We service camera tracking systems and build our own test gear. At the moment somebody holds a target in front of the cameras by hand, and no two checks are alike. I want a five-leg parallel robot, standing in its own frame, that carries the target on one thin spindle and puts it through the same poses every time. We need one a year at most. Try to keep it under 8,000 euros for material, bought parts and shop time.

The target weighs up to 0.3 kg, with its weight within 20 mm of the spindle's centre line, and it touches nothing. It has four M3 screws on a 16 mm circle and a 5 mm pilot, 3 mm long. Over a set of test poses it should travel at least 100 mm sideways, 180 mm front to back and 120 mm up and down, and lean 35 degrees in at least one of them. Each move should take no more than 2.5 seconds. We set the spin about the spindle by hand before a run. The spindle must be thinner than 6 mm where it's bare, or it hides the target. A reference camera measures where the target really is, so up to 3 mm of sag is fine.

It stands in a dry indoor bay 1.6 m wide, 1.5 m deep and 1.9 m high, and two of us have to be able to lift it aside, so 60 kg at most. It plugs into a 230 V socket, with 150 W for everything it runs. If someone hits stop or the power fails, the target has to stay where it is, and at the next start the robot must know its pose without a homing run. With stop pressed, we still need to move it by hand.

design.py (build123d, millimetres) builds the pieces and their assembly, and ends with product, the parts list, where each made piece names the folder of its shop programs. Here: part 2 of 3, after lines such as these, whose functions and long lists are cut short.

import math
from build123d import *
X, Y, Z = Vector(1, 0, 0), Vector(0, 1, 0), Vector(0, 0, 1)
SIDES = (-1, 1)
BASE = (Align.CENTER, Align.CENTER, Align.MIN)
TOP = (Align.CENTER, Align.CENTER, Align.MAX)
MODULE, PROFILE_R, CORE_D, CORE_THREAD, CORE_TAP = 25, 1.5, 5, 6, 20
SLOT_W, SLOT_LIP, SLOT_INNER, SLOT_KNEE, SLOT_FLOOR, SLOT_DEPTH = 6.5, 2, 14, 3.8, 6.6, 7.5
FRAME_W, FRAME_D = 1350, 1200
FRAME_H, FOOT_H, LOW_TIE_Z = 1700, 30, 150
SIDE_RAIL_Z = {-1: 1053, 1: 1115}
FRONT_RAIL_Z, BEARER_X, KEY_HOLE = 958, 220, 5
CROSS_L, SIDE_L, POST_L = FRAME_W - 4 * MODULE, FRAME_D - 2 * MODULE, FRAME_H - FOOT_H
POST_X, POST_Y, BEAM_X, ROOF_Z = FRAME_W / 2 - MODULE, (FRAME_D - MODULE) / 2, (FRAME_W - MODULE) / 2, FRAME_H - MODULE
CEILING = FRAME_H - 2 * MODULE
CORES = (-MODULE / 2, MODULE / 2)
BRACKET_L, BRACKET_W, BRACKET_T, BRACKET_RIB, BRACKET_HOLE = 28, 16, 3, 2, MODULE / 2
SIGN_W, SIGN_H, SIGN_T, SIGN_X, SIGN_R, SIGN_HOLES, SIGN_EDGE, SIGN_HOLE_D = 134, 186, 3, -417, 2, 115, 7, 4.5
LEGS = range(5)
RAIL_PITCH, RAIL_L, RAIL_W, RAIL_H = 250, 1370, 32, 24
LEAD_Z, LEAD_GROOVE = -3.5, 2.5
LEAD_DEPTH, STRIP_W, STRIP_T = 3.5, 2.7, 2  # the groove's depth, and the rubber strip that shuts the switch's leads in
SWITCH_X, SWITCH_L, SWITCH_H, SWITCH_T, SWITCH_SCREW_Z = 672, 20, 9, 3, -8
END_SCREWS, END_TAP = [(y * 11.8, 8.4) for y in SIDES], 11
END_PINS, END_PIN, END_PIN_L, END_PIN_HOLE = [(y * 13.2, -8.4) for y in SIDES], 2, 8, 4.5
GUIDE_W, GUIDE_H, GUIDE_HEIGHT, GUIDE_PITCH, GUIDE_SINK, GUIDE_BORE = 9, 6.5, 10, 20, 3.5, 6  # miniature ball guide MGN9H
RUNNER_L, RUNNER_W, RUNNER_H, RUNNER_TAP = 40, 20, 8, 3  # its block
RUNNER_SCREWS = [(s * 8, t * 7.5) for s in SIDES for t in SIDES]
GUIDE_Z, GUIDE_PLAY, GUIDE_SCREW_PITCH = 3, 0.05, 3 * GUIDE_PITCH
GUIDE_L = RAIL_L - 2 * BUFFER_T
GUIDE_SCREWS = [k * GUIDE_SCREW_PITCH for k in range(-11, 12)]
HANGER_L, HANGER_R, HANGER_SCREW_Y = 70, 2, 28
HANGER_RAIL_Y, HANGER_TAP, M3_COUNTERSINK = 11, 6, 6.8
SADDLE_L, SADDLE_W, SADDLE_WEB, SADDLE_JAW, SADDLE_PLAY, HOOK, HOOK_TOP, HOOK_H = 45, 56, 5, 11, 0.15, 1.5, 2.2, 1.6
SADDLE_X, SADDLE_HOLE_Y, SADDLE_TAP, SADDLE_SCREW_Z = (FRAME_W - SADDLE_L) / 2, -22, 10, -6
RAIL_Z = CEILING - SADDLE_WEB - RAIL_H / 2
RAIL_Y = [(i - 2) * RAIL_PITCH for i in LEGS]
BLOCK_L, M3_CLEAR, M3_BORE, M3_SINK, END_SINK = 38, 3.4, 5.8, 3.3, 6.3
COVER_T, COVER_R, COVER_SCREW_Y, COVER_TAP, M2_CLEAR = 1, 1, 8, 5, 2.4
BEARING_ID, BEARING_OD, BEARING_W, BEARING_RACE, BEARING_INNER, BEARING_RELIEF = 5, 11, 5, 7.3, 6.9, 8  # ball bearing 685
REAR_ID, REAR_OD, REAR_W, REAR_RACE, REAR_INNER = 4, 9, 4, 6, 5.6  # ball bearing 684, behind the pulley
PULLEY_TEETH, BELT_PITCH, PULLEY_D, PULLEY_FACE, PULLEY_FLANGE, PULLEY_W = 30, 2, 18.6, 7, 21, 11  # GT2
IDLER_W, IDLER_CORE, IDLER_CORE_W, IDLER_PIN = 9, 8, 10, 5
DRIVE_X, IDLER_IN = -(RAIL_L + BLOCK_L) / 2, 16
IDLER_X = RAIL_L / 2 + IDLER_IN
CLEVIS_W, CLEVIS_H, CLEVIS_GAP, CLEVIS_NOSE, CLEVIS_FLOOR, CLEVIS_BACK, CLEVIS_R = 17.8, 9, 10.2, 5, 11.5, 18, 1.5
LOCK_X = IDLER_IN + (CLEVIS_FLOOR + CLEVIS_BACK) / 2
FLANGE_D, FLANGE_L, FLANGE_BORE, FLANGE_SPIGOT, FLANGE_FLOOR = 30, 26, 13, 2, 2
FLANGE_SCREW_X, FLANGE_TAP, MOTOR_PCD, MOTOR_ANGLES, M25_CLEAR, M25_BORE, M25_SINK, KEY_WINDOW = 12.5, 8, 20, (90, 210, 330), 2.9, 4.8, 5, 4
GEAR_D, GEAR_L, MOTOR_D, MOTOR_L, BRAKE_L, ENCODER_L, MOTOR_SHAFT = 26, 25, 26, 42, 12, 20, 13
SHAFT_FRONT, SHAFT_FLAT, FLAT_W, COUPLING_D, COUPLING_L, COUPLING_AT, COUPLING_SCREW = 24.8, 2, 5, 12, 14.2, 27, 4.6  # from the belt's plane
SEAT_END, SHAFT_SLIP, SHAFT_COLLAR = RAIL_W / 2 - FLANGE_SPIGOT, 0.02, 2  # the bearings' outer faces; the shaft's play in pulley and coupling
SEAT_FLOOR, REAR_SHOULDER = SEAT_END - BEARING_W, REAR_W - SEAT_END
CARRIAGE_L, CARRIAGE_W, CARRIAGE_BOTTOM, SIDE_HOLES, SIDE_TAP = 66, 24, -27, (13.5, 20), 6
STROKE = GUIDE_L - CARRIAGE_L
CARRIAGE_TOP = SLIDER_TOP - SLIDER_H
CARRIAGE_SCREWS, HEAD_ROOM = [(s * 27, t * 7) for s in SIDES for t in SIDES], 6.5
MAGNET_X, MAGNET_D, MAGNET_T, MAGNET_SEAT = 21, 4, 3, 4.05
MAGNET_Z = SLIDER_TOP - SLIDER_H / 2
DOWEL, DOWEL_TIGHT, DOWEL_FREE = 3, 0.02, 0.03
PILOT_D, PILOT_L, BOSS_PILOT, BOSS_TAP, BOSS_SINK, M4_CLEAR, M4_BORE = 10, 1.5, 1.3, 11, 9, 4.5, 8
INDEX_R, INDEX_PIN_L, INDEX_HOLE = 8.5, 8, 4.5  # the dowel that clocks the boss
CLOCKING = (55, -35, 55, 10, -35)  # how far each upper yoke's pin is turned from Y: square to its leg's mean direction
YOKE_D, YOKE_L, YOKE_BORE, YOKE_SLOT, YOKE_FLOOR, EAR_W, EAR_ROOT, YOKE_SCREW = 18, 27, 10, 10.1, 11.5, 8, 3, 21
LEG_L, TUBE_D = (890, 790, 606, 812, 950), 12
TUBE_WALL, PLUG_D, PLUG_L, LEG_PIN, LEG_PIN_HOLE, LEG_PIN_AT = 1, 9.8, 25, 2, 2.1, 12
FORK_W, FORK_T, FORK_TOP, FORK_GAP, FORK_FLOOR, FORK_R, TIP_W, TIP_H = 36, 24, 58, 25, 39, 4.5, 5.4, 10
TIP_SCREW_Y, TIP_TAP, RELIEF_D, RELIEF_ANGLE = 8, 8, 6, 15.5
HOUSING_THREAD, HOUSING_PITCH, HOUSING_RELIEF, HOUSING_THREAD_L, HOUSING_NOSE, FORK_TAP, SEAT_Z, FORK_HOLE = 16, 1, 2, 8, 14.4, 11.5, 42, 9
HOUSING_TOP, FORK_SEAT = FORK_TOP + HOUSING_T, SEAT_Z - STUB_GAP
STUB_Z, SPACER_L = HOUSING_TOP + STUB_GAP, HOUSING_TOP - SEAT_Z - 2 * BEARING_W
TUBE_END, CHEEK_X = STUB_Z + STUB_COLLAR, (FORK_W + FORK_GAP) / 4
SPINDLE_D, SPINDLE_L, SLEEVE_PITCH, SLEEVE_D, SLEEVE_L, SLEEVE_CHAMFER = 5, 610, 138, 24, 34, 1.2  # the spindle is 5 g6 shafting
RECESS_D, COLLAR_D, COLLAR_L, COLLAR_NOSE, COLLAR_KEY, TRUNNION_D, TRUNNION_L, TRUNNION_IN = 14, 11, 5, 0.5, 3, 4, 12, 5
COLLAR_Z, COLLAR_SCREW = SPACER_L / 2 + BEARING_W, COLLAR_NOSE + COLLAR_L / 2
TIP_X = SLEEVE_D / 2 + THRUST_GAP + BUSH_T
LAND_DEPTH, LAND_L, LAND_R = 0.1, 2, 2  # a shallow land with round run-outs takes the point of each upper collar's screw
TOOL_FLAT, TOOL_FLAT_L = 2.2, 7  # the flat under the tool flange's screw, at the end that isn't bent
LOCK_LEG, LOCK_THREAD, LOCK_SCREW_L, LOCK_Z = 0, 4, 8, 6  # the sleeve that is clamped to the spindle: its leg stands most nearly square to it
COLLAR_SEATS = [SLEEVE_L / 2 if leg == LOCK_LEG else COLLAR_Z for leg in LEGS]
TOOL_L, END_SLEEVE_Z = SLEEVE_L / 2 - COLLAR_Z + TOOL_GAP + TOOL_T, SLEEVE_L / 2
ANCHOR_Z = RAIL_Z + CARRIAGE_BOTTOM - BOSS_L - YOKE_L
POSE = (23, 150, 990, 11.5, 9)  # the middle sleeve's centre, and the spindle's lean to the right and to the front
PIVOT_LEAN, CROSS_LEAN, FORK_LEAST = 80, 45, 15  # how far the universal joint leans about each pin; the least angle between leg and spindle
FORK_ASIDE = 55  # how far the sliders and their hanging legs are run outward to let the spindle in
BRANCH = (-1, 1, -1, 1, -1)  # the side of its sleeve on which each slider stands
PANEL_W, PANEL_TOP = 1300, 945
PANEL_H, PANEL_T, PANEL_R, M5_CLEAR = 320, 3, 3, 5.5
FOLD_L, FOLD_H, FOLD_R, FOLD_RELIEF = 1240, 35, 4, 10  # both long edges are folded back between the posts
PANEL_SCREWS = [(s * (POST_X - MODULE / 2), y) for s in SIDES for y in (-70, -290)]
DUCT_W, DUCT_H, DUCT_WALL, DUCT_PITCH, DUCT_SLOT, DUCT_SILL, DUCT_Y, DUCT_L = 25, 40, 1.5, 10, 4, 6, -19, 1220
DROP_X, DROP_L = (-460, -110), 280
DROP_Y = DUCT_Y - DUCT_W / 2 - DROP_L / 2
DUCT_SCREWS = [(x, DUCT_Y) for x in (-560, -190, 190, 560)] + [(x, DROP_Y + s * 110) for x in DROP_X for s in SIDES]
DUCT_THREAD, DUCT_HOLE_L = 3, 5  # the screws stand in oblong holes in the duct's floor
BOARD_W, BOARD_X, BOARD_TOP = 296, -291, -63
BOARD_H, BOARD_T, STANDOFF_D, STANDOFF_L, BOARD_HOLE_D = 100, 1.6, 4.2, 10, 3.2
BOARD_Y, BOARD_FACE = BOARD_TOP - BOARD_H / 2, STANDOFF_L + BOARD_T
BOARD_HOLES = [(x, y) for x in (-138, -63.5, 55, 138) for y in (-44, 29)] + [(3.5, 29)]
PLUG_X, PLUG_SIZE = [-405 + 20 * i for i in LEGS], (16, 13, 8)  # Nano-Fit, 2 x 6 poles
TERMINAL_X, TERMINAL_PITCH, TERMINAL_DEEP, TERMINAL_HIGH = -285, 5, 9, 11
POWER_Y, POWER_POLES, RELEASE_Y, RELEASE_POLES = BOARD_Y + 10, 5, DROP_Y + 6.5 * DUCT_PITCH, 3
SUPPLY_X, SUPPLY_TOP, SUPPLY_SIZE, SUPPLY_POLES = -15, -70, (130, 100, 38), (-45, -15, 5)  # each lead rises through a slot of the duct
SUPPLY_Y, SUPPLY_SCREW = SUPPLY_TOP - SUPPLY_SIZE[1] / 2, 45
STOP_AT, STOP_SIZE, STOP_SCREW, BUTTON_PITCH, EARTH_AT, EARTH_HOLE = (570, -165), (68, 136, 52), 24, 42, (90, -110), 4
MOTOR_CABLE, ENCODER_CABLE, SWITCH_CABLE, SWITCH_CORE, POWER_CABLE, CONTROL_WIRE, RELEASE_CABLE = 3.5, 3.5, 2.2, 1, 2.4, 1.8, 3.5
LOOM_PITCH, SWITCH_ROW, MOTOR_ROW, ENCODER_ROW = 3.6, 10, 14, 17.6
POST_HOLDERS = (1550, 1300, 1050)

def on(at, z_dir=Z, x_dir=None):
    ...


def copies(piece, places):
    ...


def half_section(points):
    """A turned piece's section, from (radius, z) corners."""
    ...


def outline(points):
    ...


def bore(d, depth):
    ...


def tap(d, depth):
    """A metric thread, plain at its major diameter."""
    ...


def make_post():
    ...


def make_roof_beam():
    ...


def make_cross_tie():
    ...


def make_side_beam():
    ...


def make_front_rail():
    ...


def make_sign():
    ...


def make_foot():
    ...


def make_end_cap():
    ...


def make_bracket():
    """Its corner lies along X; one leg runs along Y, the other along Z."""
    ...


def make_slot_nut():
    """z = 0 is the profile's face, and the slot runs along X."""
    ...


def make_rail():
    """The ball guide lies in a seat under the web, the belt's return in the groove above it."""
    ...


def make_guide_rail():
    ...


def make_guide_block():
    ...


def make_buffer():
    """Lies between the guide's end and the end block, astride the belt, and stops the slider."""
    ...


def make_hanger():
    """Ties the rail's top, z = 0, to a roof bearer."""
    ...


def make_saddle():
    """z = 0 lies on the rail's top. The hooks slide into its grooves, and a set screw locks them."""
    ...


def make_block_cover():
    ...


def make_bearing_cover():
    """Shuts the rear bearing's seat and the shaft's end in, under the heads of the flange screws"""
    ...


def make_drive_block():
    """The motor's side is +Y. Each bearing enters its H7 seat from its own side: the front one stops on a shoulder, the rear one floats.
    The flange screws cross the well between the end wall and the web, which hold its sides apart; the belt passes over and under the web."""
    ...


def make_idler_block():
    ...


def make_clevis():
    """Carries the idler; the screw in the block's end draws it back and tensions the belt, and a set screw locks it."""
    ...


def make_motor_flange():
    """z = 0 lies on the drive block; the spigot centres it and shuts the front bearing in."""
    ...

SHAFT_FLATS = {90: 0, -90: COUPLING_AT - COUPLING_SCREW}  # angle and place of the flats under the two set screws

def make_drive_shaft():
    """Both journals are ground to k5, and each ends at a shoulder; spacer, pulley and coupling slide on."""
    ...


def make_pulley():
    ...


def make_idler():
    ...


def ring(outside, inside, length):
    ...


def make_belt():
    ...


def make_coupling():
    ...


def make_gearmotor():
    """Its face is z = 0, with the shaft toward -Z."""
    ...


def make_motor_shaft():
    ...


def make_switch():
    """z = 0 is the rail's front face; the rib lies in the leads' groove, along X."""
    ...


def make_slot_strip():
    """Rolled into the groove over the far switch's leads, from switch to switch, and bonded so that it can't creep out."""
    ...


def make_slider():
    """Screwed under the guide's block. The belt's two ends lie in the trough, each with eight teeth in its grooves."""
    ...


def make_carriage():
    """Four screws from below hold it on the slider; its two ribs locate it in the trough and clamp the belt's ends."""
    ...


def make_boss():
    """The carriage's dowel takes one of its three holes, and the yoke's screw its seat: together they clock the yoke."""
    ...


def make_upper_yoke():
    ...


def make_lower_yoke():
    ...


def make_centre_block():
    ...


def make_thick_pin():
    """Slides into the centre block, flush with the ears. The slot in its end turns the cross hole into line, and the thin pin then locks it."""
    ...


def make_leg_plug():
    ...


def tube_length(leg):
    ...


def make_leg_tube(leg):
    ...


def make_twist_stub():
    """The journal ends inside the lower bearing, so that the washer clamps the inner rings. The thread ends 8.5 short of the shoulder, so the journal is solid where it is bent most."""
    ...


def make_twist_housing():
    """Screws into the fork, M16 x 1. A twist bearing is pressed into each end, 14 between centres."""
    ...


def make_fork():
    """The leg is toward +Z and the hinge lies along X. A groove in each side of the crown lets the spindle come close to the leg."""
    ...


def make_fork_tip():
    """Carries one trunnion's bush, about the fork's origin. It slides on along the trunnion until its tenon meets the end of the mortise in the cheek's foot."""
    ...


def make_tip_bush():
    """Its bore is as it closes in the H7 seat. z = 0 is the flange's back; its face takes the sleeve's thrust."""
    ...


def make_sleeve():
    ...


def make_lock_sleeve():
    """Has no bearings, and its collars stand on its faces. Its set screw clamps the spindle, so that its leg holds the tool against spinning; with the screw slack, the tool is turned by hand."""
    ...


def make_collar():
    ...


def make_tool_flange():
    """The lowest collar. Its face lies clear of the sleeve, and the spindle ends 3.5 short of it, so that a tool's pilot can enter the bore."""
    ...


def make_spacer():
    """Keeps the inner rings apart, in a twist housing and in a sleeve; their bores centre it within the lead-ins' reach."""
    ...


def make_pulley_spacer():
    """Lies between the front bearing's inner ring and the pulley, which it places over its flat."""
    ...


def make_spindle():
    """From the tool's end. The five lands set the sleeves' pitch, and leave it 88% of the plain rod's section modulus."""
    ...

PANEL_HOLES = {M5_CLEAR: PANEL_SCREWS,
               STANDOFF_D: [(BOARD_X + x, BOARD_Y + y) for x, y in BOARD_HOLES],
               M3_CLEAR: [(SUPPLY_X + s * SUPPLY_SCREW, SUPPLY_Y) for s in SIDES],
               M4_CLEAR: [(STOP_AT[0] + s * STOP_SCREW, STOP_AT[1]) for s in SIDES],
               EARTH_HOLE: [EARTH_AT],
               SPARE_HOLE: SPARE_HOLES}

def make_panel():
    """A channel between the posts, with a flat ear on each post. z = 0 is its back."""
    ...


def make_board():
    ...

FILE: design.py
def make_duct(length, screws):
    out, top = DUCT_W / 2 - 1.5, DUCT_H - DUCT_WALL
    half = [(out, 0), (out, top - 1.2), (out + 0.5, top - 1.2), (out + 0.5, top - 0.6), (out, top), (out - DUCT_WALL, top), (out - DUCT_WALL, DUCT_WALL)]
    with BuildPart() as part:
        extrude(Plane.YZ * outline(half + [(-y, z) for y, z in half[::-1]]), length / 2, both=True)
        with Locations((0, 0, DUCT_SILL)), GridLocations(DUCT_PITCH, 0, length // DUCT_PITCH, 1):
            Box(DUCT_SLOT, DUCT_W, DUCT_H - 2 * DUCT_SILL, align=BASE, mode=Mode.SUBTRACT)
        with BuildSketch():
            with Locations(*[(x, 0) for x in screws]):
                SlotOverall(DUCT_HOLE_L, M3_CLEAR)
        extrude(amount=DUCT_WALL, mode=Mode.SUBTRACT)
    return part.part


def make_duct_cover(length):
    out, top = DUCT_W / 2, DUCT_H - DUCT_WALL
    half = [(out, DUCT_H), (out, top - 2.5), (out - 0.9, top - 2.5), (out - 1.5, top - 1.5), (out - 1.5, top - 1.2), (out - 1, top - 1.2), (out - 1, top)]
    with BuildPart() as part:
        extrude(Plane.YZ * outline(half + [(-y, z) for y, z in half[::-1]]), length / 2, both=True)
    return part.part


def make_motor_plug():
    """Its mouth is y = 0."""
    with BuildPart() as part:
        Box(*PLUG_SIZE, align=(Align.CENTER, Align.MAX, Align.MIN))
        with Locations((0, 0, PLUG_SIZE[2])):  # the key's window
            Box(PLUG_SIZE[0] - 5, 5, 0.6, align=(Align.CENTER, Align.MAX, Align.MAX), mode=Mode.SUBTRACT)
    return part.part


def make_terminal(poles):
    """Its mouths are at y = 0."""
    with BuildPart() as part:
        Box(poles * TERMINAL_PITCH, TERMINAL_DEEP, TERMINAL_HIGH, align=(Align.CENTER, Align.MAX, Align.MIN))
        with Locations((0, -TERMINAL_DEEP / 2, TERMINAL_HIGH)), GridLocations(TERMINAL_PITCH, 0, poles, 1):
            bore(3.5, 2)
    return part.part


def make_supply():
    w, h, t = SUPPLY_SIZE
    with BuildPart() as part:
        Box(w, h, t, align=BASE)
        with Locations((0, 0, t)), GridLocations(8, 40, 13, 2):
            Box(3, 30, 1, align=TOP, mode=Mode.SUBTRACT)
        with Locations((0, 0, t)), GridLocations(w - 12, h - 12, 2, 2):  # the cover's four screws
            Cylinder(3, 1.5, align=BASE)
            with Locations((0, 0, 1.5)):
                Box(6, 0.8, 0.8, align=TOP, mode=Mode.SUBTRACT)
        with Locations((-30, -h / 2, t / 2)):  # IEC C14 inlet
            Box(24.5, 32, 16.5, mode=Mode.SUBTRACT)
        with Locations((10, -h / 2, t / 2)):  # mains switch
            Box(19, 8, 13)
        with Locations(*[on((s * SUPPLY_SCREW, 0, 0), -Z) for s in SIDES]):
            tap(3, 7)
    return part.part


def make_stop_box():
    with BuildPart() as part:
        with BuildSketch():
            RectangleRounded(*STOP_SIZE[:2], 6)
        extrude(amount=STOP_SIZE[2])
        with Locations(*[on((s * STOP_SCREW, 0, 0), -Z) for s in SIDES]):
            tap(4, 10)
    return part.part


def make_stop_button():
    with BuildPart() as part:
        revolve(half_section([(0, 0), (14, 0), (14, 16), (20, 20), (20, 27), (14, 31), (0, 32)]), Axis.Z)
    return part.part


def make_push_button():
    with BuildPart() as part:
        revolve(half_section([(0, 0), (14, 0), (14, 10), (11, 10), (11, 12), (0, 12)]), Axis.Z)
    return part.part


def make_cable_holder():
    """Snaps into a slot that runs along X."""
    stem = SLOT_W / 2
    foot = [(stem, 0), (stem, -SLOT_LIP), (stem + 0.5, -SLOT_LIP), (stem - 0.5, -5), (stem - 1.2, -5), (stem - 1.2, 0)]
    with BuildPart() as part:
        with BuildSketch(Plane.YZ):
            RectangleRounded(24, 23, 3, align=(Align.CENTER, Align.MIN))
            with Locations((0, MOTOR_ROW)):
                RectangleRounded(20, 14, 1, mode=Mode.SUBTRACT)
            Polygon(*foot[::-1], align=None)
            Polygon(*[(-y, z) for y, z in foot], align=None)
        extrude(amount=5, both=True)
    return part.part


# ---------------------------------------------------------------- standard parts
CAP_HEADS = {2: (3.8, 1.5), 2.5: (4.5, 2), 3: (5.5, 2.5), 4: (7, 3)}
BUTTON_HEADS = {2.5: (4.7, 1.4, 1.5), 3: (5.7, 1.65, 2), 4: (7.6, 2.2, 2.5), 5: (9.5, 2.75, 3)}
NUTS = {4: (7, 3.2), 6: (10, 5.2)}


def screw(d, length, head, key, socket):
    with BuildPart() as part:
        revolve(half_section([(0, -length), (0.38 * d, -length), (d / 2, 0.12 * d - length), (d / 2, 0), *head, (0, head[-1][1])]), Axis.Z)
        with BuildSketch(Plane.XY.offset(head[-1][1])):
            RegularPolygon(key / 2, 6, major_radius=False)
        extrude(amount=-socket, mode=Mode.SUBTRACT)
    return part.part


def cap_screw(d, length):
    across, key = CAP_HEADS[d]
    return screw(d, length, [(across / 2, 0), (across / 2, 0.9 * d), (0.45 * across, d)], key, 0.55 * d)


def button_screw(d, length):
    across, high, key = BUTTON_HEADS[d]
    return screw(d, length, [(across / 2, 0), (across / 2, 0.15 * high), (0.45 * across, 0.4 * high), (0.24 * across, high)], key, 0.6 * high)


def make_hanger_screw():
    """ISO 10642 M3 x 10."""
    d, length, across, high = 3, 10, 6.72, 1.86
    with BuildPart() as part:
        revolve(half_section([(0, -length), (0.38 * d, -length), (d / 2, 0.12 * d - length), (d / 2, -high), (across / 2, 0), (0, 0)]), Axis.Z)
        with BuildSketch():
            RegularPolygon(1, 6, major_radius=False)
        extrude(amount=-1.3, mode=Mode.SUBTRACT)
    return part.part


def make_frame_screw():
    """ISO 7380-2 M6 x 16; its flange bears on the slot's two lips."""
    return screw(CORE_THREAD, 16, [(6.8, 0), (6.8, 1.2), (5, 1.2), (2.5, 3.3)], 4, 2)


def set_screw(d, length):
    with BuildPart() as part:
        revolve(half_section([(0, -length), (0.38 * d, -length), (d / 2, 0.12 * d - length), (d / 2, 0), (0, 0)]), Axis.Z)
        with BuildSketch():
            RegularPolygon(d / 4, 6, major_radius=False)
        extrude(amount=-0.4 * d, mode=Mode.SUBTRACT)
    return part.part


def dowel(d, length):
    r, c = d / 2, d / 10
    with BuildPart() as part:
        revolve(half_section([(0, 0), (r - c, 0), (r, c), (r, length - c), (r - c, length), (0, length)]), Axis.Z)
    return part.part


def nut(d):
    across, high = NUTS[d]
    with BuildPart() as part:
        with BuildSketch():
            RegularPolygon(across / 2, 6, major_radius=False)
            Circle(d / 2, mode=Mode.SUBTRACT)
        extrude(amount=high)
    return part.part


def make_stud():
    with BuildPart() as part:
        revolve(half_section([(0, 0), (2, 0), (2, 11.5), (1.55, 12), (0, 12)]), Axis.Z)
    return part.part


# ---------------------------------------------------------------- kinematics
def spindle_axis(pose):
    right, front = (math.radians(a) for a in pose[3:])
    return Vector(math.sin(right) * math.cos(front), -math.sin(front), math.cos(right) * math.cos(front))


def sleeve_centre(leg, pose=POSE):
    return Vector(pose[:3]) + spindle_axis(pose) * ((2 - leg) * SLEEVE_PITCH)


def anchor(leg, pose=POSE):
    """The universal joint's centre: the point under the rail that lies one leg length from the sleeve."""
    low = sleeve_centre(leg, pose)
    along = math.sqrt(LEG_L[leg] ** 2 - (low.Y - RAIL_Y[leg]) ** 2 - (low.Z - ANCHOR_Z) ** 2)
    return Vector(low.X + BRANCH[leg] * along, RAIL_Y[leg], ANCHOR_Z)


def yoke_place(leg):
    return Pos(anchor(leg)) * Rot(0, 0, CLOCKING[leg])


def fork_place(leg):
    up = (anchor(leg) - sleeve_centre(leg)).normalized()
    return on(sleeve_centre(leg), up, up.cross(spindle_axis(POSE)))


def sleeve_place(leg):
    """The key holes face away from the leg."""
    return on(sleeve_centre(leg), UP, -way(fork_place(leg), X))


def move_to(pose, seconds):
    return {"move": {f"slide {i + 1}": round(anchor(i, pose).X - anchor(i).X, 1) for i in LEGS}, "seconds": seconds}


# ---------------------------------------------------------------- where each copy stands, and how it gets there
PLACES, BODIES, JOINS, JOINTS, STOPS, LOOPS, COUPLES, DRIVES, CABLES = {}, {"frame": []}, [], [], [], [], [], [], []
UP = spindle_axis(POSE)
TOOL_POINT = sleeve_centre(LEGS[-1]) - UP * (COLLAR_Z + TOOL_L)
END_BLOCKS = ("Drive block", "Idler block")
PANEL = on((0, -FRAME_D / 2, PANEL_TOP), -Y, X)


def put(piece, *places, body=None):
    """Notes where copies of a piece stand, and gives their names."""
    known = PLACES.setdefault(piece, [])
    names = [f"{piece}-{len(known) + k + 1}" for k in range(len(places))]
    known += places
    if body:
        BODIES.setdefault(body, []).extend(names)
    return names


def way(place, direction=Z):
    return (place * Pos(direction)).position - place.position


def first(names):
    return {"put": names}


def step(names, side, travel):
    return {"put": names, "from": list(side), "travel": travel}


def driven(piece, places, travel, body=None):
    """Screws and pins that go in along their own Z; one step for each direction."""
    sides = {}
    for name, place in zip(put(piece, *places, body=body), places):
        sides.setdefault(tuple(round(v, 6) for v in way(place)), []).append(name)
    return [step(names, side, travel) for side, names in sides.items()]


def group(name, steps, side, travel):
    return [{"group": name, "steps": steps}, step(["@" + name], side, travel)]


def join(names, other, how):
    JOINS.extend([name, other[0], how] for name in names)


def hinge(name, parent, child, at, axis, **more):
    JOINTS.append({"name": name, "type": "hinge", "on": parent, "moves": child, "at": list(at), "axis": list(axis), **more})


def bearing(place, outer_body, inner_body):
    return put("Bearing outer ring", place, body=outer_body) + put("Bearing inner ring", place, body=inner_body)


def frame_member(piece, middle, along, length, cores=CORES):
    """A beam with a screw in each core; the heads slide into the slots of what carries it."""
    screws = [on(Vector(middle) + along * (s * (length / 2 + SLOT_LIP)) + Z * c, along * s) for s in SIDES for c in cores]
    return [first(put(piece, on(middle, along, Z))), *driven("Frame screw", screws, 20)]


def slot_nuts(seats, slot, side, travel):
    return step(put("Slot nut", *[on(at, normal, slot) for at, normal in seats]), side, travel)


def bracket(corner, leg, other, screws=2):
    place = on(corner, other, leg.cross(other))
    seats = [place * Pos(0, BRACKET_HOLE, BRACKET_T), place * on((0, BRACKET_T, BRACKET_HOLE), Y)]
    return [step(put("Angle bracket", place), (leg + other).normalized(), 10), *driven("Bracket screw", seats[:screws], 40)]


def build_frame():
    corners = [(s, t) for s in SIDES for t in SIDES]
    inner, under = FRAME_W / 2 - 2 * MODULE, CEILING - BRACKET_HOLE
    posts = put("Post", *[on((s * POST_X, t * POST_Y, FOOT_H), Z, s * X) for s, t in corners])
    feet = [Pos(s * BEAM_X, t * POST_Y, 0) for s, t in corners]
    steps = [first(put("Levelling foot", *feet)), *driven("Foot nut", [foot * Pos(0, 0, FOOT_H - NUTS[CORE_THREAD][1]) for foot in feet], 25), step(posts, Z, 30)]
    for s in SIDES:
        steps += group(f"low side tie {s + 1}", frame_member("Side beam", (s * BEAM_X, 0, LOW_TIE_Z), Y, SIDE_L), Z, FRAME_H)
        steps += group(f"low cross tie {s + 1}", frame_member("Cross tie", (0, s * POST_Y, LOW_TIE_Z), X, CROSS_L), Z, FRAME_H)
        steps += group(f"side rail {s + 1}", frame_member("Side beam", (s * BEAM_X, 0, SIDE_RAIL_Z[s]), Y, SIDE_L), Z, FRAME_H / 2)
    steps += group("front rail", frame_member("Front rail", (0, -POST_Y, FRONT_RAIL_Z), X, CROSS_L, (0,)), Z, FRAME_H / 2)
    steps.append(slot_nuts([((PANEL * Pos(x, y)).position, -Y) for x, y in PANEL_SCREWS], Z, Z, FRAME_H))
    steps.append(slot_nuts([seat for s, t in corners for seat in (((s * inner, t * POST_Y, under), -s * X), ((s * BEAM_X, t * SIDE_L / 2, under), -t * Y))], Z, Z, 100))
    roof = []
    for t in SIDES:
        seats = [((s * (inner - BRACKET_HOLE), t * POST_Y, CEILING), -Z) for s in SIDES] + [((SIGN_X + s * SIGN_HOLES / 2, -POST_Y, CEILING), -Z) for s in SIDES if t < 0]
        roof.append(first(put("Roof beam", on((0, t * POST_Y, ROOF_Z), X, Z))) if t < 0 else step(put("Roof beam", on((0, t * POST_Y, ROOF_Z), X, Z)), X, CROSS_L))
        roof.append(slot_nuts(seats, X, X, CROSS_L))
        if t < 0:
            for s in SIDES:
                bearer = frame_member("Side beam", (s * BEARER_X, 0, ROOF_Z), Y, SIDE_L)
                bearer.insert(1, slot_nuts([((s * BEARER_X, y + u * HANGER_SCREW_Y, CEILING), -Z) for y in RAIL_Y for u in SIDES], Y, Y, SIDE_L))
                roof += group(f"bearer {s + 1}", bearer, s * X, CROSS_L / 2)
    roof += driven("Frame screw", [on((s * (inner + SLOT_LIP), t * POST_Y, ROOF_Z + c), s * X) for s, t in corners for c in CORES], 20)
    steps += group("roof", roof, Z, 60)
    for s in SIDES:
        side = frame_member("Side beam", (s * BEAM_X, 0, ROOF_Z), Y, SIDE_L)
        side.insert(1, slot_nuts([((s * BEAM_X, t * (SIDE_L / 2 - BRACKET_HOLE), CEILING), -Z) for t in SIDES]
                                 + [((s * (FRAME_W / 2 - MODULE), y + SADDLE_HOLE_Y, CEILING + BRACKET_HOLE), -s * X) for y in RAIL_Y], Y, Y, SIDE_L))
        steps += group(f"roof side {s + 1}", side, Z, 60)
    for s, t in corners:
        steps += bracket((s * inner, t * POST_Y, CEILING), -s * X, -Z) + bracket((s * BEAM_X, t * SIDE_L / 2, CEILING), -t * Y, -Z)
    caps = put("End cap", *[Pos(s * POST_X, t * POST_Y, FRAME_H) for s, t in corners])
    JOINS.extend([cap, post, "press"] for cap, post in zip(caps, posts))
    steps.append(step(caps, Z, 12))
    for s in SIDES:
        steps += bracket((SIGN_X + s * SIGN_HOLES / 2, -FRAME_D / 2, CEILING), Y, -Z, screws=1)
    sign = on((SIGN_X, -FRAME_D / 2, under), -Y, X)
    steps.append(step(put("Sign", sign), -Y, 10))
    steps += driven("Sign screw", [sign * Pos(s * SIGN_HOLES / 2, 0, SIGN_T) for s in SIDES], 14)
    return steps + driven("Nut", [sign * on((s * SIGN_HOLES / 2, 0, -BRACKET_T), -Z, X) for s in SIDES], 8)


def build_slider(n, car):
    body = f"slider {n}"
    slider = put("Slider", car, body=body)
    magnets = put("Magnet", *[car * on((s * MAGNET_X, MAGNET_T - RUNNER_W / 2, MAGNET_Z), -Y) for s in SIDES], body=body)
    join(magnets, slider, "glue")
    return [first(put("Guide block", car, body=body)), step(slider, -Z, 5), step(magnets, -Y, 5),
            *driven("Guide screw", [car * on((x, y, CARRIAGE_TOP), -Z) for x, y in RUNNER_SCREWS], 12, body)]


def build_carriage(leg, car):
    body = f"slider {leg + 1}"
    carriage, pin = put("Carriage", car, body=body), put("Index pin", car * Pos(INDEX_R, 0, CARRIAGE_BOTTOM - INDEX_PIN_L / 2), body=body)
    join(pin, carriage, "press")
    return [first(carriage), step(pin, -Z, 6), step(put("Boss", yoke_place(leg), body=body), -Z, 6), *driven("Boss screw", [car * Pos(0, 0, CARRIAGE_TOP - BOSS_SINK)], 24, body)]


def end_pins(rail, side, block):
    """Pressed into an end block, they locate it on the rail."""
    pins = put("End pin", *[rail * on((side * (RAIL_L + END_PIN_L) / 2, y, z), -side * X) for y, z in END_PINS])
    join(pins, block, "press")
    return step(pins, -side * X, 6)


def build_drive(n, rail):
    body, shaft_at = f"pulley {n}", rail * on((DRIVE_X, 0, 0), -Y, X)
    flange_at, cover_at = (shaft_at * on((0, 0, s * RAIL_W / 2), s * Z, X) for s in (1, -1))
    motor_at, (up, down) = flange_at * Pos(0, 0, FLANGE_L), (Rot(0, 0, a) for a in SHAFT_FLATS)
    block, shaft = put("Drive block", rail * on((-RAIL_L / 2, 0, 0), Z, -X)), put("Drive shaft", shaft_at, body=body)
    front, rear_at = bearing(shaft_at * Pos(0, 0, SEAT_FLOOR), None, body), shaft_at * Pos(0, 0, -SEAT_END)
    rear = put("Rear outer ring", rear_at) + put("Rear inner ring", rear_at, body=body)
    join([rear[1], front[1]], shaft, "press")
    pulley, gearmotor = put("Pulley", shaft_at * up, body=body), put("Gearmotor", motor_at) + put("Gearmotor shaft", motor_at * down, body=body)
    # The front bearing is pressed on by its inner ring, on the bench. The shaft then slides through the pulley, and is stood on its front end while the rear inner ring is pressed on
    bench = [first(shaft), step(front, Y, 30), step(put("Pulley spacer", shaft_at * Pos(0, 0, PULLEY_W / 2), body=body), Y, 26)]
    seats = (up, down * Pos(0, 0, COUPLING_AT + COUPLING_SCREW), down * Pos(0, 0, COUPLING_AT - COUPLING_SCREW))
    locks = [driven(piece, [shaft_at * seat * on((SHAFT_FLAT + length, 0, 0), X)], 20, body) for seat, (piece, length) in zip(seats, (("Pulley screw", 6), ("Hub screw", 4), ("Hub screw", 4)))]
    motor = [first(gearmotor), step(put("Coupling", shaft_at * down * Pos(0, 0, COUPLING_AT), body=body), Y, 12), *locks[1], step(put("Motor flange", flange_at), Y, 26),
             *driven("Motor screw", [flange_at * Rot(0, 0, a) * on((MOTOR_PCD / 2, 0, M25_SINK), -Z) for a in MOTOR_ANGLES], 32)]
    hinge(body, "frame", body, shaft_at.position, Y)
    COUPLES.append({"follows": body, "drive": f"slide {n}", "ratio": -360 / (PULLEY_TEETH * BELT_PITCH), "between": [pulley[0], f"Slider-{n}"], "belt": f"Belt-{n}"})
    # 28 mN m an ampere x 28 x 0.8 on a radius of 9.55, less 6 N for belt and ball guide: 46 N at the rated 0.8 A, and 49 N at the highest limit, 0.85 A. Only poses near the level, singular one need that.
    # The brake, 15 mN m, slips at about 60 N with the gear's friction, so a hand can push a slider away even without mains, and the belt, which goes slack at 66 N, stays taut
    DRIVES.append({"joint": f"slide {n}", "by": gearmotor, "rated": 46, "peak": 49, "speed": 250, "brake": True})
    return [first(block), end_pins(rail, -1, block), step(pulley, Z, RAIL_H), *group(f"shaft {n}", bench, -Y, 35), step(rear, Y, 8), *locks[0],
            *group(f"motor {n}", motor, -Y, 15), step(put("Bearing cover", cover_at), Y, 5),
            *driven("Flange screw", [cover_at * Pos(s * FLANGE_SCREW_X, 0, COVER_T) for s in SIDES], 46), *locks[2]]

def build_idler(n, rail):
    body, idler_at = f"idler {n}", rail * on((IDLER_X, 0, 0), -Y, X)
    clevis, pin = put("Clevis", rail * Pos(IDLER_X, 0, 0)), put("Idler pin", idler_at * Pos(0, 0, -8))  # the block's walls keep the pin in
    wheel = put("Idler", idler_at, body=body) + put("Idler core", idler_at * Pos(0, 0, -IDLER_CORE_W / 2))
    hinge(body, "frame", body, idler_at.position, Y)
    COUPLES.append({"follows": body, "drive": f"pulley {n}", "between": [wheel[0], f"Pulley-{n}"], "belt": f"Belt-{n}"})
    block = put("Idler block", rail * Pos(RAIL_L / 2, 0, 0))
    # The tension screw draws the idler through 6 mm; 4.8 of them give the belt its 65 N, and the rest takes up a tooth's step at the clamp
    return [first(block), end_pins(rail, 1, block), *group(f"clevis {n}", [first(clevis), step(wheel, -X, 16), step(pin, -Y, 20)], -X, BLOCK_L),
            *driven("Tension screw", [rail * on((RAIL_L / 2 + BLOCK_L, 0, 0), X)], 14), *driven("Clevis screw", [rail * on((RAIL_L / 2 + LOCK_X, CLEVIS_W / 2 + 6, 0), Y)], 10)]


def build_axis(leg):
    n, x = leg + 1, anchor(leg).X
    body, slider, rail = f"slider {n}", f"Slider-{n}", Pos(0, RAIL_Y[leg], RAIL_Z)
    car = rail * Pos(x, 0, 0)
    steps = [first(put("Rail", rail)), step(put("Guide rail", rail), -Z, RAIL_H),
             *driven("Guide screw", [rail * on((at, 0, GUIDE_Z - GUIDE_H + GUIDE_SINK), -Z) for at in GUIDE_SCREWS], RAIL_H), *group(body, build_slider(n, car), X, RAIL_L)]
    hangers, buffers = [rail * Pos(s * BEARER_X, 0, RAIL_H / 2) for s in SIDES], put("Buffer", *[rail * on((s * GUIDE_L / 2, 0, 0), s * X, s * Y) for s in SIDES])
    steps += [step(put("Hanger", *hangers), Z, 5), *driven("Hanger screw", [at * Pos(0, s * HANGER_RAIL_Y, SADDLE_WEB) for at in hangers for s in SIDES], 14)]
    for s in SIDES:
        saddle, switch = rail * Pos(s * SADDLE_X, 0, RAIL_H / 2), rail * on((s * SWITCH_X, -RAIL_W / 2, LEAD_Z), -Y, X)
        steps += [step(put("Limit switch", switch), -Y, 5), *driven("Switch screw", [switch * Pos(0, SWITCH_SCREW_Z - LEAD_Z, SWITCH_T)], 12),
                  step(put("Saddle", saddle), s * X, 60), *driven("Saddle screw", [saddle * on((0, -RAIL_W / 2 - 10, SADDLE_SCREW_Z), -Y)], 14)]
    strip = put("Slot strip", rail * on((0, -RAIL_W / 2, LEAD_Z), -Y, X))
    join(strip, [f"Rail-{n}"], "glue")
    steps += [step(strip, -Y, 5)] + group(f"drive end {n}", build_drive(n, rail), -X, 10) + group(f"idler end {n}", build_idler(n, rail), X, 10)
    steps += driven("End screw", [rail * on((s * (RAIL_L / 2 + BLOCK_L - END_SINK), y, z), s * X) for s in SIDES for y, z in END_SCREWS], 50)
    steps.append(step(buffers, -Z, RAIL_H))
    JOINS.extend([buffer, f"{block}-{n}", "glue"] for buffer, block in zip(buffers, END_BLOCKS))
    # The open belt is drawn along the return groove and led down round both wheels through the open wells; its ends are pressed into the slider's open trough, and the carriage then clamps them
    steps.append({"put": put("Belt", rail), "in_place": "threaded"})
    steps += group(f"carriage {n}", build_carriage(leg, car), -Z, 8)
    steps += driven("Carriage screw", [car * on((*at, CARRIAGE_BOTTOM + M3_SINK), -Z) for at in CARRIAGE_SCREWS], 22, body)
    covers = [rail * Pos(s * DRIVE_X, 0, RAIL_H / 2) for s in SIDES]
    steps += [step(put("Block cover", *covers), Z, 5), *driven("Cover screw", [at * Pos(0, s * COVER_SCREW_Y, COVER_T) for at in covers for s in SIDES], 8)]
    # The whole stroke needs the other sliders to move too. Alone, a slider would bind the links sooner: the controller knows the pose from the absolute encoders, and stops short of that.
    # Failing that, the bridge's limit leaves 8 N for a bind, or 5 N m on a fork, which its stub bears; the controller reads the current, and drops the relay when it stays at the limit
    JOINTS.append({"name": f"slide {n}", "type": "slide", "on": "frame", "moves": body, "at": list(car.position), "axis": list(X), "range": [round(s * STROKE / 2 - x, 1) for s in SIDES]})
    STOPS.extend({"joint": f"slide {n}", "at": at, "between": [slider, buffer]} for at, buffer in zip(JOINTS[-1]["range"], buffers))
    steps = group(f"axis {n}", steps, -Z, 60) + driven("Bracket screw", [at * on((0, s * HANGER_SCREW_Y, 0), -Z) for at in hangers for s in SIDES], 14)
    for s in SIDES:
        steps += bracket((s * (FRAME_W / 2 - MODULE), RAIL_Y[leg] + SADDLE_HOLE_Y, CEILING), -s * X, Z)
    return steps


def build_fork(n, fork_at, stub_at):
    body, leg, up = f"fork {n}", f"leg {n}", way(fork_at)
    housing, stub = put("Twist housing", fork_at, body=body), put("Twist stub", stub_at, body=leg)
    upper, lower = (bearing(fork_at * Pos(0, 0, z), body, leg) for z in (HOUSING_TOP - BEARING_W, SEAT_Z))
    join([upper[0], lower[0]], housing, "press")
    under = fork_at * on((0, 0, SEAT_Z), -Z)
    return [first(housing), step(upper, up, 8), step(stub, up, 24), step(put("Spacer", fork_at * Pos(0, 0, SEAT_Z + BEARING_W), body=leg), -up, 16), step(lower, -up, 8),
            *driven("Stub washer", [under], 4, leg), *driven("Stub screw", [under * Pos(0, 0, 0.5)], 10, leg), step(put("Fork", fork_at, body=body), -up, 20)]


def build_leg(leg):
    """A leg with its universal joint and its open fork is built on the bench, and hung on its boss."""
    n, top, low, upper_at, fork_at = leg + 1, anchor(leg), sleeve_centre(leg), yoke_place(leg), fork_place(leg)
    body, down, pivot, swing = f"leg {n}", -way(fork_at), way(upper_at, Y), way(fork_at, X)
    cross = pivot.cross(down).normalized()
    middle, thin = cross.cross(pivot), cross * math.copysign(1, cross.Z)
    lower_at = on(top, down, thin.cross(down))
    upper, lower = put("Upper yoke", upper_at, body=f"slider {n}"), put("Lower yoke", lower_at, body=body)
    pin = put("Thin pin", on(top - thin * (YOKE_D / 2), thin), body=body)
    join(pin, lower, "press")
    block, thick = put("Centre block", on(top, middle, cross), body=f"cross {n}"), put("Thick pin", on(top, pivot, cross), body=f"cross {n}")
    # The thick pin slides in greased, and only the thin pin, which passes through it, keeps it in the block
    joint = [first(upper), step(block, -Z, 14), step(thick, pivot, 20), step(lower, down, 20), step(pin, -thin, 20)]
    tube_at, stub_at = lower_at * Pos(0, 0, YOKE_L), on(low, -down, way(lower_at, X))
    tube, plug = put(f"Leg tube {n}", tube_at, body=body), put("Leg plug", lower_at, body=body)
    steps = [first(tube), step(plug, -down, 30), *group(f"fork {n}", build_fork(n, fork_at, stub_at), down, 30)]
    pins = put("Leg pin", *[tube_at * on((0, -TUBE_D / 2, z), Y) for z in (LEG_PIN_AT, tube_length(leg) - LEG_PIN_AT)], body=body)
    join(plug + [f"Twist stub-{n}"], tube, "glue")
    join(pins[:1], plug, "press")
    join(pins[1:], [f"Twist stub-{n}"], "press")
    lock = on((0, YOKE_D / 2, YOKE_SCREW), Y)
    steps += [step(pins, thin, 14), *group(f"joint {n}", joint, -down, 16), *driven("Yoke screw", [lower_at * lock], 8, body)]
    lean, skew, opening = math.copysign(middle.get_angle(-Z), middle.cross(Z).dot(pivot)), down.get_angle(pivot) - 90, UP.get_angle(-down)
    # Each pin's range holds with the other pin at 0; together they reach 80 and 15, 50 and 30, or 40 and 40 degrees
    hinge(f"pivot {n}", f"slider {n}", f"cross {n}", top, pivot, range=[round(s * PIVOT_LEAN - lean) for s in SIDES])
    hinge(f"cross pivot {n}", f"cross {n}", body, top, cross, range=[round(s * CROSS_LEAN - skew) for s in SIDES])
    hinge(f"twist {n}", body, f"fork {n}", low, down)
    hinge(f"fork hinge {n}", f"fork {n}", f"sleeve {n}", low, swing, range=[round(a - opening) for a in (FORK_LEAST, 180 - FORK_LEAST)])
    if leg == LOCK_LEG:
        hinge("spin", f"sleeve {n}", "spindle", low, UP, holds_by=["Spin screw-1", "Spindle-1"])
    else:  # each of the sleeve's two bearings closes on the spindle
        LOOPS.extend({"between": [f"sleeve {n}", "spindle"], "at": list(low + UP * (s * (COLLAR_Z - BEARING_W / 2))), "axis": list(UP)} for s in SIDES)
    return group(f"leg {n}", steps, -Z, 16) + driven("Yoke screw", [upper_at * lock], 8, f"slider {n}")


def build_sleeve(leg):
    """The upper collar is locked on its land, the sleeve is slid up to it, and the lower collar is pushed snug and locked through the key hole."""
    body, travel, locked, sleeve_at = f"sleeve {leg + 1}", (len(LEGS) - leg) * SLEEVE_PITCH, leg == LOCK_LEG, sleeve_place(leg)
    shell = put("Lock sleeve" if locked else "Sleeve", sleeve_at, body=body)
    steps, collars = [first(shell)], {}
    for s in SIDES[::-1]:
        seat, pin_at = sleeve_at * on((0, 0, s * COLLAR_SEATS[leg]), s * Z, s * X), sleeve_at * on((s * TRUNNION_IN, 0, 0), s * X)
        pin = put("Trunnion", pin_at, body=body)
        join(pin, shell, "press")
        steps.append(step(pin, way(pin_at), 10))
        if not locked:
            rings = bearing(seat * Pos(0, 0, -BEARING_W), body, "spindle")
            join(rings[:1], shell, "press")
            steps.append(step(rings, UP * s, 14))
            if s > 0:
                steps.append(step(put("Spacer", sleeve_at * Pos(0, 0, -SPACER_L / 2), body="spindle"), -UP, 24))
        piece, point = ("Tool flange", TOOL_FLAT) if (leg, s) == (LEGS[-1], -1) else ("Collar", SPINDLE_D / 2 - LAND_DEPTH * (s > 0))
        collars[s] = [step(put(piece, seat, body="spindle"), -UP, travel), *driven("Collar screw", [seat * on((0, point + 3, COLLAR_SCREW), Y)], 10, "spindle")]
    lock = driven("Spin screw", [sleeve_at * on((0, SPINDLE_D / 2 + LOCK_SCREW_L, LOCK_Z), Y)], 12, body) if locked else []
    return collars[1] + group(body, steps, -UP, travel) + collars[-1] + lock


def build_spindle():
    """The spindle gets its sleeves on the bench. With the release button held, the sliders are pushed aside and it is lifted in; then each fork in turn is swung over its sleeve and closed on the trunnions."""
    aside = {name: list(X * (BRANCH[leg] * FORK_ASIDE)) for leg in LEGS for link in ("slider", "cross", "leg", "fork") for name in BODIES[f"{link} {leg + 1}"]}
    bench, lift = group("spindle", [first(put("Spindle", sleeve_place(LEGS[-1]) * Pos(0, 0, -END_SLEEVE_Z), body="spindle")), *[s for leg in LEGS for s in build_sleeve(leg)]], -UP, SPINDLE_L)
    steps = [bench, {**lift, "aside": aside}]
    for leg in LEGS:
        body, fork_at = f"fork {leg + 1}", fork_place(leg)
        for turn in (0, 180):
            tip_at = fork_at * Rot(0, 0, turn)
            tip, bush, out = put("Fork tip", tip_at, body=body), put("Tip bush", tip_at * on((TIP_X, 0, 0), X), body=body), way(tip_at, X)
            join(bush, tip, "press")
            steps += group(f"tip {leg + 1} at {turn}", [first(tip), step(bush, -out, 8)], out, 8)
        steps += driven("Tip screw", [fork_at * on((s * CHEEK_X, t * TIP_SCREW_Y, -TIP_H / 2), -Z) for s in SIDES for t in SIDES], 30, body)
    return steps


def build_panel():
    face, board_at = PANEL * Pos(0, 0, PANEL_T), PANEL * Pos(BOARD_X, BOARD_Y, STANDOFF_L)
    panel, board = put("Panel", PANEL), put("Driver board", board_at)
    studs = put("Standoff", *[PANEL * Pos(at) for at in PANEL_HOLES[STANDOFF_D]]) + put("Earth stud", PANEL * Pos(EARTH_AT))
    join(studs, panel, "press")
    top = PANEL * Pos(0, BOARD_TOP, BOARD_FACE)
    plugs = (put("Motor plug", *[top * Pos(x, 0) for x in PLUG_X]) + put("Switch terminal", top * Pos(TERMINAL_X, 0))
             + put("Power terminal", PANEL * on((BOARD_X + BOARD_W / 2, POWER_Y, BOARD_FACE), Z, -Y)) + put("Release terminal", PANEL * on((BOARD_X - BOARD_W / 2, RELEASE_Y, BOARD_FACE), Z, Y)))
    join(plugs, board, "solder")
    ducts = [face * Pos(0, DUCT_Y)] + [face * on((x, DROP_Y, 0), Z, Y) for x in DROP_X]
    channels, covers = put("Duct", ducts[0]) + put("Drop duct", *ducts[1:]), put("Duct cover", ducts[0]) + put("Drop duct cover", *ducts[1:])
    JOINS.extend([cover, duct, "snap"] for cover, duct in zip(covers, channels))
    stop = put("Stop box", face * Pos(STOP_AT)) + [put(name, face * Pos(*STOP_AT, STOP_SIZE[2]) * Pos(0, s * BUTTON_PITCH))[0] for name, s in (("Stop button", 1), ("Reset button", 0), ("Release button", -1))]
    steps = [first(panel), step(studs, Y, 14), step(channels[:1], -Y, 5), step(channels[1:], -Y, 5), *driven("Duct screw", [face * Pos(x, y, DUCT_WALL) for x, y in DUCT_SCREWS], 45),
             *group("board", [first(board), step(plugs, -Y, 5)], -Y, 5), *driven("Board screw", [board_at * Pos(x, y, BOARD_T) for x, y in BOARD_HOLES], 8),
             step(put("Power supply", face * Pos(SUPPLY_X, SUPPLY_Y)), -Y, 5), *driven("Supply screw", [PANEL * on((x, y, 0), -Z) for x, y in PANEL_HOLES[M3_CLEAR]], 10),
             step(stop, -Y, 5), *driven("Stop screw", [PANEL * on((x, y, 0), -Z) for x, y in PANEL_HOLES[M4_CLEAR]], 12),
             *driven("Lock washer", [face * Pos(EARTH_AT)], 12), *driven("Earth washer", [face * Pos(*EARTH_AT, 0.5)], 12), *driven("Nut", [face * Pos(*EARTH_AT, 1.3)], 12)]
    steps = group("panel", steps, -Y, FOLD_H + 10) + driven("Bracket screw", [face * Pos(at) for at in PANEL_SCREWS], 14)
    on_roof = put("Cable holder", *[on((-FRAME_W / 2, y + 30, ROOF_Z + MODULE / 2), -X, Y) for y in RAIL_Y[:-1]])
    on_post = put("Cable holder", *[on((MODULE / 2 - POST_X, -FRAME_D / 2, z), -Y, Z) for z in POST_HOLDERS])
    join(on_roof, ["Side beam-7"], "snap")
    join(on_post, ["Post-1"], "snap")
    return steps + [step(on_roof, -X, 8), step(on_post, -Y, 8), step(covers[:1], -Y, 6), step(covers[1:], -Y, 6)]


def cable(d, finish, corners):
    """A cable along straight runs, with a bend of more than three diameters at each corner."""
    corners = [Vector(c) for c in corners]
    runs = [(b - a).normalized() for a, b in zip(corners, corners[1:])]
    points = [(corners[0], runs[0])]
    for corner, before, after in zip(corners[1:], runs, runs[1:]):
        reach = 3.4 * d * math.tan(math.radians(before.get_angle(after)) / 2)
        points += [(corner - before * reach, before), (corner + after * reach, after)]
    points.append((corners[-1], runs[-1]))
    CABLES.append({"d": d, "finish": finish, "through": [["frame", list(at), list(along)] for at, along in points]})


def lay_cables():
    def panel(x, y, out):
        return (PANEL * Pos(x, y, out)).position

    side, front, high, turn, low = -FRAME_W / 2, -FRAME_D / 2, ROOF_Z + MODULE / 2, DUCT_Y + 6, BOARD_FACE + 4.5
    for leg in LEGS:
        y, lane = RAIL_Y[leg], (leg - 2) * LOOM_PITCH

        def loom(row, end, low):
            down = MODULE / 2 - POST_X + lane
            return [(down, front - row, high + lane), panel(down, DUCT_Y + lane, row), panel(end - 70, DUCT_Y + lane, row), panel(end - 30, turn, low), panel(end, turn, low), panel(end, BOARD_TOP, low)]

        brake = y - RAIL_W / 2 - FLANGE_L - GEAR_L - MOTOR_L - BRAKE_L / 2
        for d, row, tail in ((MOTOR_CABLE, MOTOR_ROW, brake), (ENCODER_CABLE, ENCODER_ROW, brake - (BRAKE_L + ENCODER_L) / 2)):
            rise = [(DRIVE_X, tail, RAIL_Z + MOTOR_D / 2 - 0.5), (DRIVE_X, tail, high + lane)]
            along = [(side - row, tail - 35, high + lane), (side - row, front - row, high + lane)] if leg else [(side + 2, front - row, high + lane)]
            cable(d, "dark grey plastic", rise + along + loom(row, PLUG_X[leg], row))
        face, slot = y - RAIL_W / 2 - SWITCH_T, RAIL_Z + LEAD_Z
        for core in SIDES:
            cable(SWITCH_CORE, "grey plastic", [(s * (SWITCH_X - SWITCH_L / 2), y - RAIL_W / 2 + (STRIP_T + LEAD_DEPTH) / 2, slot + core * LEAD_GROOVE / 4) for s in SIDES])
        lead = [(-SWITCH_X - 7, face, slot), (-SWITCH_X - 7, face - 17, slot), (side - SWITCH_ROW, face - 32, CEILING + 4), (side - SWITCH_ROW, face - 65, high + lane), (side - SWITCH_ROW, front - SWITCH_ROW, high + lane)]
        cable(SWITCH_CABLE, "grey plastic", lead + loom(SWITCH_ROW, TERMINAL_X + (leg - 2) * 2 * TERMINAL_PITCH, low))

    edge, stop_top = BOARD_X + BOARD_W / 2, STOP_AT[1] + STOP_SIZE[1] / 2

    def to_board(pole, out):
        slot_y = DROP_Y + DUCT_PITCH * (round((POWER_Y - DROP_Y) / DUCT_PITCH - 0.5) + 0.5 + pole)
        return [panel(DROP_X[1] + 5, DUCT_Y, out), panel(DROP_X[1] + 5, slot_y, out), panel(edge + 19, slot_y, out), panel(edge + 5, POWER_Y + pole * TERMINAL_PITCH, low), panel(edge, POWER_Y + pole * TERMINAL_PITCH, low)]

    for x, pole, out in ((SUPPLY_POLES[0], 0, 12), (SUPPLY_POLES[1], -1, 16)):  # 24 V for the logic, and 0 V
        cable(POWER_CABLE, "red plastic", [panel(x, SUPPLY_TOP, out), panel(x, DUCT_Y, out)] + to_board(pole, out))
    cable(POWER_CABLE, "red plastic", [panel(SUPPLY_POLES[2], SUPPLY_TOP, 33), panel(SUPPLY_POLES[2], DUCT_Y, 33), panel(STOP_AT[0] + 15, DUCT_Y, 33), panel(STOP_AT[0] + 15, stop_top, 33)])
    for d, finish, x, pole, out in ((POWER_CABLE, "red plastic", -15, -2, 20), (CONTROL_WIRE, "blue plastic", -5, 1, 24), (CONTROL_WIRE, "blue plastic", 5, 2, 28)):
        cable(d, finish, [panel(STOP_AT[0] + x, stop_top, out), panel(STOP_AT[0] + x, DUCT_Y, out)] + to_board(pole, out))
    button, drop, out = STOP_AT[0] + 25, DROP_X[0] - 5, 33
    cable(RELEASE_CABLE, "grey plastic", [panel(button, stop_top, out), panel(button, turn, out), panel(drop, turn, out), panel(drop, turn - 30, out), panel(drop, RELEASE_Y + 30, low),
                                          panel(drop, RELEASE_Y, low), panel(edge - BOARD_W, RELEASE_Y, low)])
    cable(POWER_CABLE, "green plastic", [panel(SUPPLY_X + SUPPLY_SIZE[0] / 2, EARTH_AT[1], PANEL_T + 2), panel(EARTH_AT[0] - 3.5, EARTH_AT[1], PANEL_T + 2)])


def thread(d, start, end, male=False, pitch=None):
    return {"male": male, "d": d, "pitch": pitch or {2: 0.4, 2.5: 0.45, 3: 0.5, 4: 0.7, 5: 0.8, 6: 1}[d], "from": list(start), "to": list(end)}


def made(folder, material, finish, **more):
    return {"folder": folder, "material": material, "finish": finish, **more}


def unit(name, finish, material, grams, **more):
    return {"bought": name, "finish": finish, "material": material, "grams": grams, **more}


if __name__ == "__main__":
    order = build_frame() + [s for leg in LEGS for s in build_axis(leg)] + build_panel() + [s for leg in LEGS for s in build_leg(leg)] + build_spindle()
    lay_cables()
    assembly = Compound(children=[
        *copies(make_post(), PLACES["Post"]),  # Post
        *copies(make_roof_beam(), PLACES["Roof beam"]),  # Roof beam
        *copies(make_cross_tie(), PLACES["Cross tie"]),  # Cross tie
        *copies(make_side_beam(), PLACES["Side beam"]),  # Side beam
        *copies(make_front_rail(), PLACES["Front rail"]),  # Front rail
        *copies(make_foot(), PLACES["Levelling foot"]),  # Levelling foot
        *copies(nut(6), PLACES["Foot nut"]),  # Foot nut
        *copies(make_end_cap(), PLACES["End cap"]),  # End cap
        *copies(make_frame_screw(), PLACES["Frame screw"]),  # Frame screw
        *copies(make_bracket(), PLACES["Angle bracket"]),  # Angle bracket
        *copies(make_slot_nut(), PLACES["Slot nut"]),  # Slot nut
        *copies(button_screw(5, 10), PLACES["Bracket screw"]),  # Bracket screw
        *copies(make_sign(), PLACES["Sign"]),  # Sign
        *copies(button_screw(4, 10), PLACES["Sign screw"]),  # Sign screw
        *copies(nut(4), PLACES["Nut"]),  # Nut
        *copies(make_rail(), PLACES["Rail"]),  # Rail
        *copies(make_guide_rail(), PLACES["Guide rail"]),  # Guide rail
        *copies(make_guide_block(), PLACES["Guide block"]),  # Guide block
        *copies(cap_screw(3, 8), PLACES["Guide screw"]),  # Guide screw
        *copies(make_buffer(), PLACES["Buffer"]),  # Buffer
        *copies(make_hanger(), PLACES["Hanger"]),  # Hanger
        *copies(make_hanger_screw(), PLACES["Hanger screw"]),  # Hanger screw
        *copies(make_saddle(), PLACES["Saddle"]),  # Saddle
        *copies(set_screw(4, 10), PLACES["Saddle screw"]),  # Saddle screw
        *copies(make_switch(), PLACES["Limit switch"]),  # Limit switch
        *copies(button_screw(2.5, 8), PLACES["Switch screw"]),  # Switch screw
        *copies(make_slot_strip(), PLACES["Slot strip"]),  # Slot strip
        *copies(make_drive_block(), PLACES["Drive block"]),  # Drive block
        *copies(make_idler_block(), PLACES["Idler block"]),  # Idler block
        *copies(cap_screw(3, 40), PLACES["End screw"]),  # End screw
        *copies(dowel(END_PIN, END_PIN_L), PLACES["End pin"]),  # End pin
        *copies(make_block_cover(), PLACES["Block cover"]),  # Block cover
        *copies(make_bearing_cover(), PLACES["Bearing cover"]),  # Bearing cover
        *copies(cap_screw(2, 5), PLACES["Cover screw"]),  # Cover screw
        *copies(ring(BEARING_OD, BEARING_RACE, BEARING_W), PLACES["Bearing outer ring"]),  # Bearing outer ring
        *copies(ring(BEARING_INNER, BEARING_ID, BEARING_W), PLACES["Bearing inner ring"]),  # Bearing inner ring
        *copies(ring(REAR_OD, REAR_RACE, REAR_W), PLACES["Rear outer ring"]),  # Rear outer ring
        *copies(ring(REAR_INNER, REAR_ID, REAR_W), PLACES["Rear inner ring"]),  # Rear inner ring
        *copies(make_drive_shaft(), PLACES["Drive shaft"]),  # Drive shaft
        *copies(make_pulley(), PLACES["Pulley"]),  # Pulley
        *copies(set_screw(3, 6), PLACES["Pulley screw"]),  # Pulley screw
        *copies(make_pulley_spacer(), PLACES["Pulley spacer"]),  # Pulley spacer
        *copies(make_coupling(), PLACES["Coupling"]),  # Coupling
        *copies(set_screw(3, 4), PLACES["Hub screw"]),  # Hub screw
        *copies(make_motor_flange(), PLACES["Motor flange"]),  # Motor flange
        *copies(cap_screw(3, 40), PLACES["Flange screw"]),  # Flange screw
        *copies(make_gearmotor(), PLACES["Gearmotor"]),  # Gearmotor
        *copies(make_motor_shaft(), PLACES["Gearmotor shaft"]),  # Gearmotor shaft
        *copies(cap_screw(2.5, 25), PLACES["Motor screw"]),  # Motor screw
        *copies(make_clevis(), PLACES["Clevis"]),  # Clevis
        *copies(make_idler(), PLACES["Idler"]),  # Idler
        *copies(ring(IDLER_CORE, IDLER_PIN, IDLER_CORE_W), PLACES["Idler core"]),  # Idler core
        *copies(dowel(IDLER_PIN, 16), PLACES["Idler pin"]),  # Idler pin
        *copies(set_screw(3, 6), PLACES["Clevis screw"]),  # Clevis screw
        *copies(button_screw(3, 10), PLACES["Tension screw"]),  # Tension screw
        *copies(make_belt(), PLACES["Belt"]),  # Belt
        *copies(make_slider(), PLACES["Slider"]),  # Slider
        *copies(dowel(MAGNET_D, MAGNET_T), PLACES["Magnet"]),  # Magnet
        *copies(make_carriage(), PLACES["Carriage"]),  # Carriage
        *copies(cap_screw(3, 16), PLACES["Carriage screw"]),  # Carriage screw
        *copies(dowel(DOWEL, INDEX_PIN_L), PLACES["Index pin"]),  # Index pin
        *copies(make_boss(), PLACES["Boss"]),  # Boss
        *copies(cap_screw(4, 12), PLACES["Boss screw"]),  # Boss screw
        *copies(make_upper_yoke(), PLACES["Upper yoke"]),  # Upper yoke
        *copies(make_lower_yoke(), PLACES["Lower yoke"]),  # Lower yoke
        *copies(make_centre_block(), PLACES["Centre block"]),  # Centre block
        *copies(make_thick_pin(), PLACES["Thick pin"]),  # Thick pin
        *copies(dowel(DOWEL, YOKE_D), PLACES["Thin pin"]),  # Thin pin
        *copies(set_screw(4, 6), PLACES["Yoke screw"]),  # Yoke screw
        *copies(make_leg_plug(), PLACES["Leg plug"]),  # Leg plug
        *copies(make_leg_tube(0), PLACES["Leg tube 1"]),  # Leg tube 1
        *copies(make_leg_tube(1), PLACES["Leg tube 2"]),  # Leg tube 2
        *copies(make_leg_tube(2), PLACES["Leg tube 3"]),  # Leg tube 3
        *copies(make_leg_tube(3), PLACES["Leg tube 4"]),  # Leg tube 4
        *copies(make_leg_tube(4), PLACES["Leg tube 5"]),  # Leg tube 5
        *copies(dowel(LEG_PIN, TUBE_D), PLACES["Leg pin"]),  # Leg pin
        *copies(make_twist_stub(), PLACES["Twist stub"]),  # Twist stub
        *copies(ring(7, 3.2, 0.5), PLACES["Stub washer"]),  # Stub washer
        *copies(button_screw(3, 8), PLACES["Stub screw"]),  # Stub screw
        *copies(make_twist_housing(), PLACES["Twist housing"]),  # Twist housing
        *copies(make_fork(), PLACES["Fork"]),  # Fork
        *copies(make_fork_tip(), PLACES["Fork tip"]),  # Fork tip
        *copies(make_tip_bush(), PLACES["Tip bush"]),  # Tip bush
        *copies(button_screw(2.5, 16), PLACES["Tip screw"]),  # Tip screw
        *copies(make_sleeve(), PLACES["Sleeve"]),  # Sleeve
        *copies(make_lock_sleeve(), PLACES["Lock sleeve"]),  # Lock sleeve
        *copies(set_screw(LOCK_THREAD, LOCK_SCREW_L), PLACES["Spin screw"]),  # Spin screw
        *copies(dowel(TRUNNION_D, TRUNNION_L), PLACES["Trunnion"]),  # Trunnion
        *copies(make_collar(), PLACES["Collar"]),  # Collar
        *copies(make_tool_flange(), PLACES["Tool flange"]),  # Tool flange
        *copies(set_screw(2.5, 3), PLACES["Collar screw"]),  # Collar screw
        *copies(make_spacer(), PLACES["Spacer"]),  # Spacer
        *copies(make_spindle(), PLACES["Spindle"]),  # Spindle
        *copies(make_panel(), PLACES["Panel"]),  # Panel
        *copies(make_duct(DUCT_L, [x for x, _ in DUCT_SCREWS[:4]]), PLACES["Duct"]),  # Duct
        *copies(make_duct_cover(DUCT_L), PLACES["Duct cover"]),  # Duct cover
        *copies(make_duct(DROP_L, [y - DROP_Y for _, y in DUCT_SCREWS[4:6]]), PLACES["Drop duct"]),  # Drop duct
        *copies(make_duct_cover(DROP_L), PLACES["Drop duct cover"]),  # Drop duct cover
        *copies(button_screw(DUCT_THREAD, 5), PLACES["Duct screw"]),  # Duct screw
        *copies(ring(STANDOFF_D, 3, STANDOFF_L), PLACES["Standoff"]),  # Standoff
        *copies(make_board(), PLACES["Driver board"]),  # Driver board
        *copies(button_screw(3, 6), PLACES["Board screw"]),  # Board screw
        *copies(make_motor_plug(), PLACES["Motor plug"]),  # Motor plug
        *copies(make_terminal(10), PLACES["Switch terminal"]),  # Switch terminal
        *copies(make_terminal(POWER_POLES), PLACES["Power terminal"]),  # Power terminal
        *copies(make_terminal(RELEASE_POLES), PLACES["Release terminal"]),  # Release terminal
        *copies(make_supply(), PLACES["Power supply"]),  # Power supply
        *copies(button_screw(3, 8), PLACES["Supply screw"]),  # Supply screw
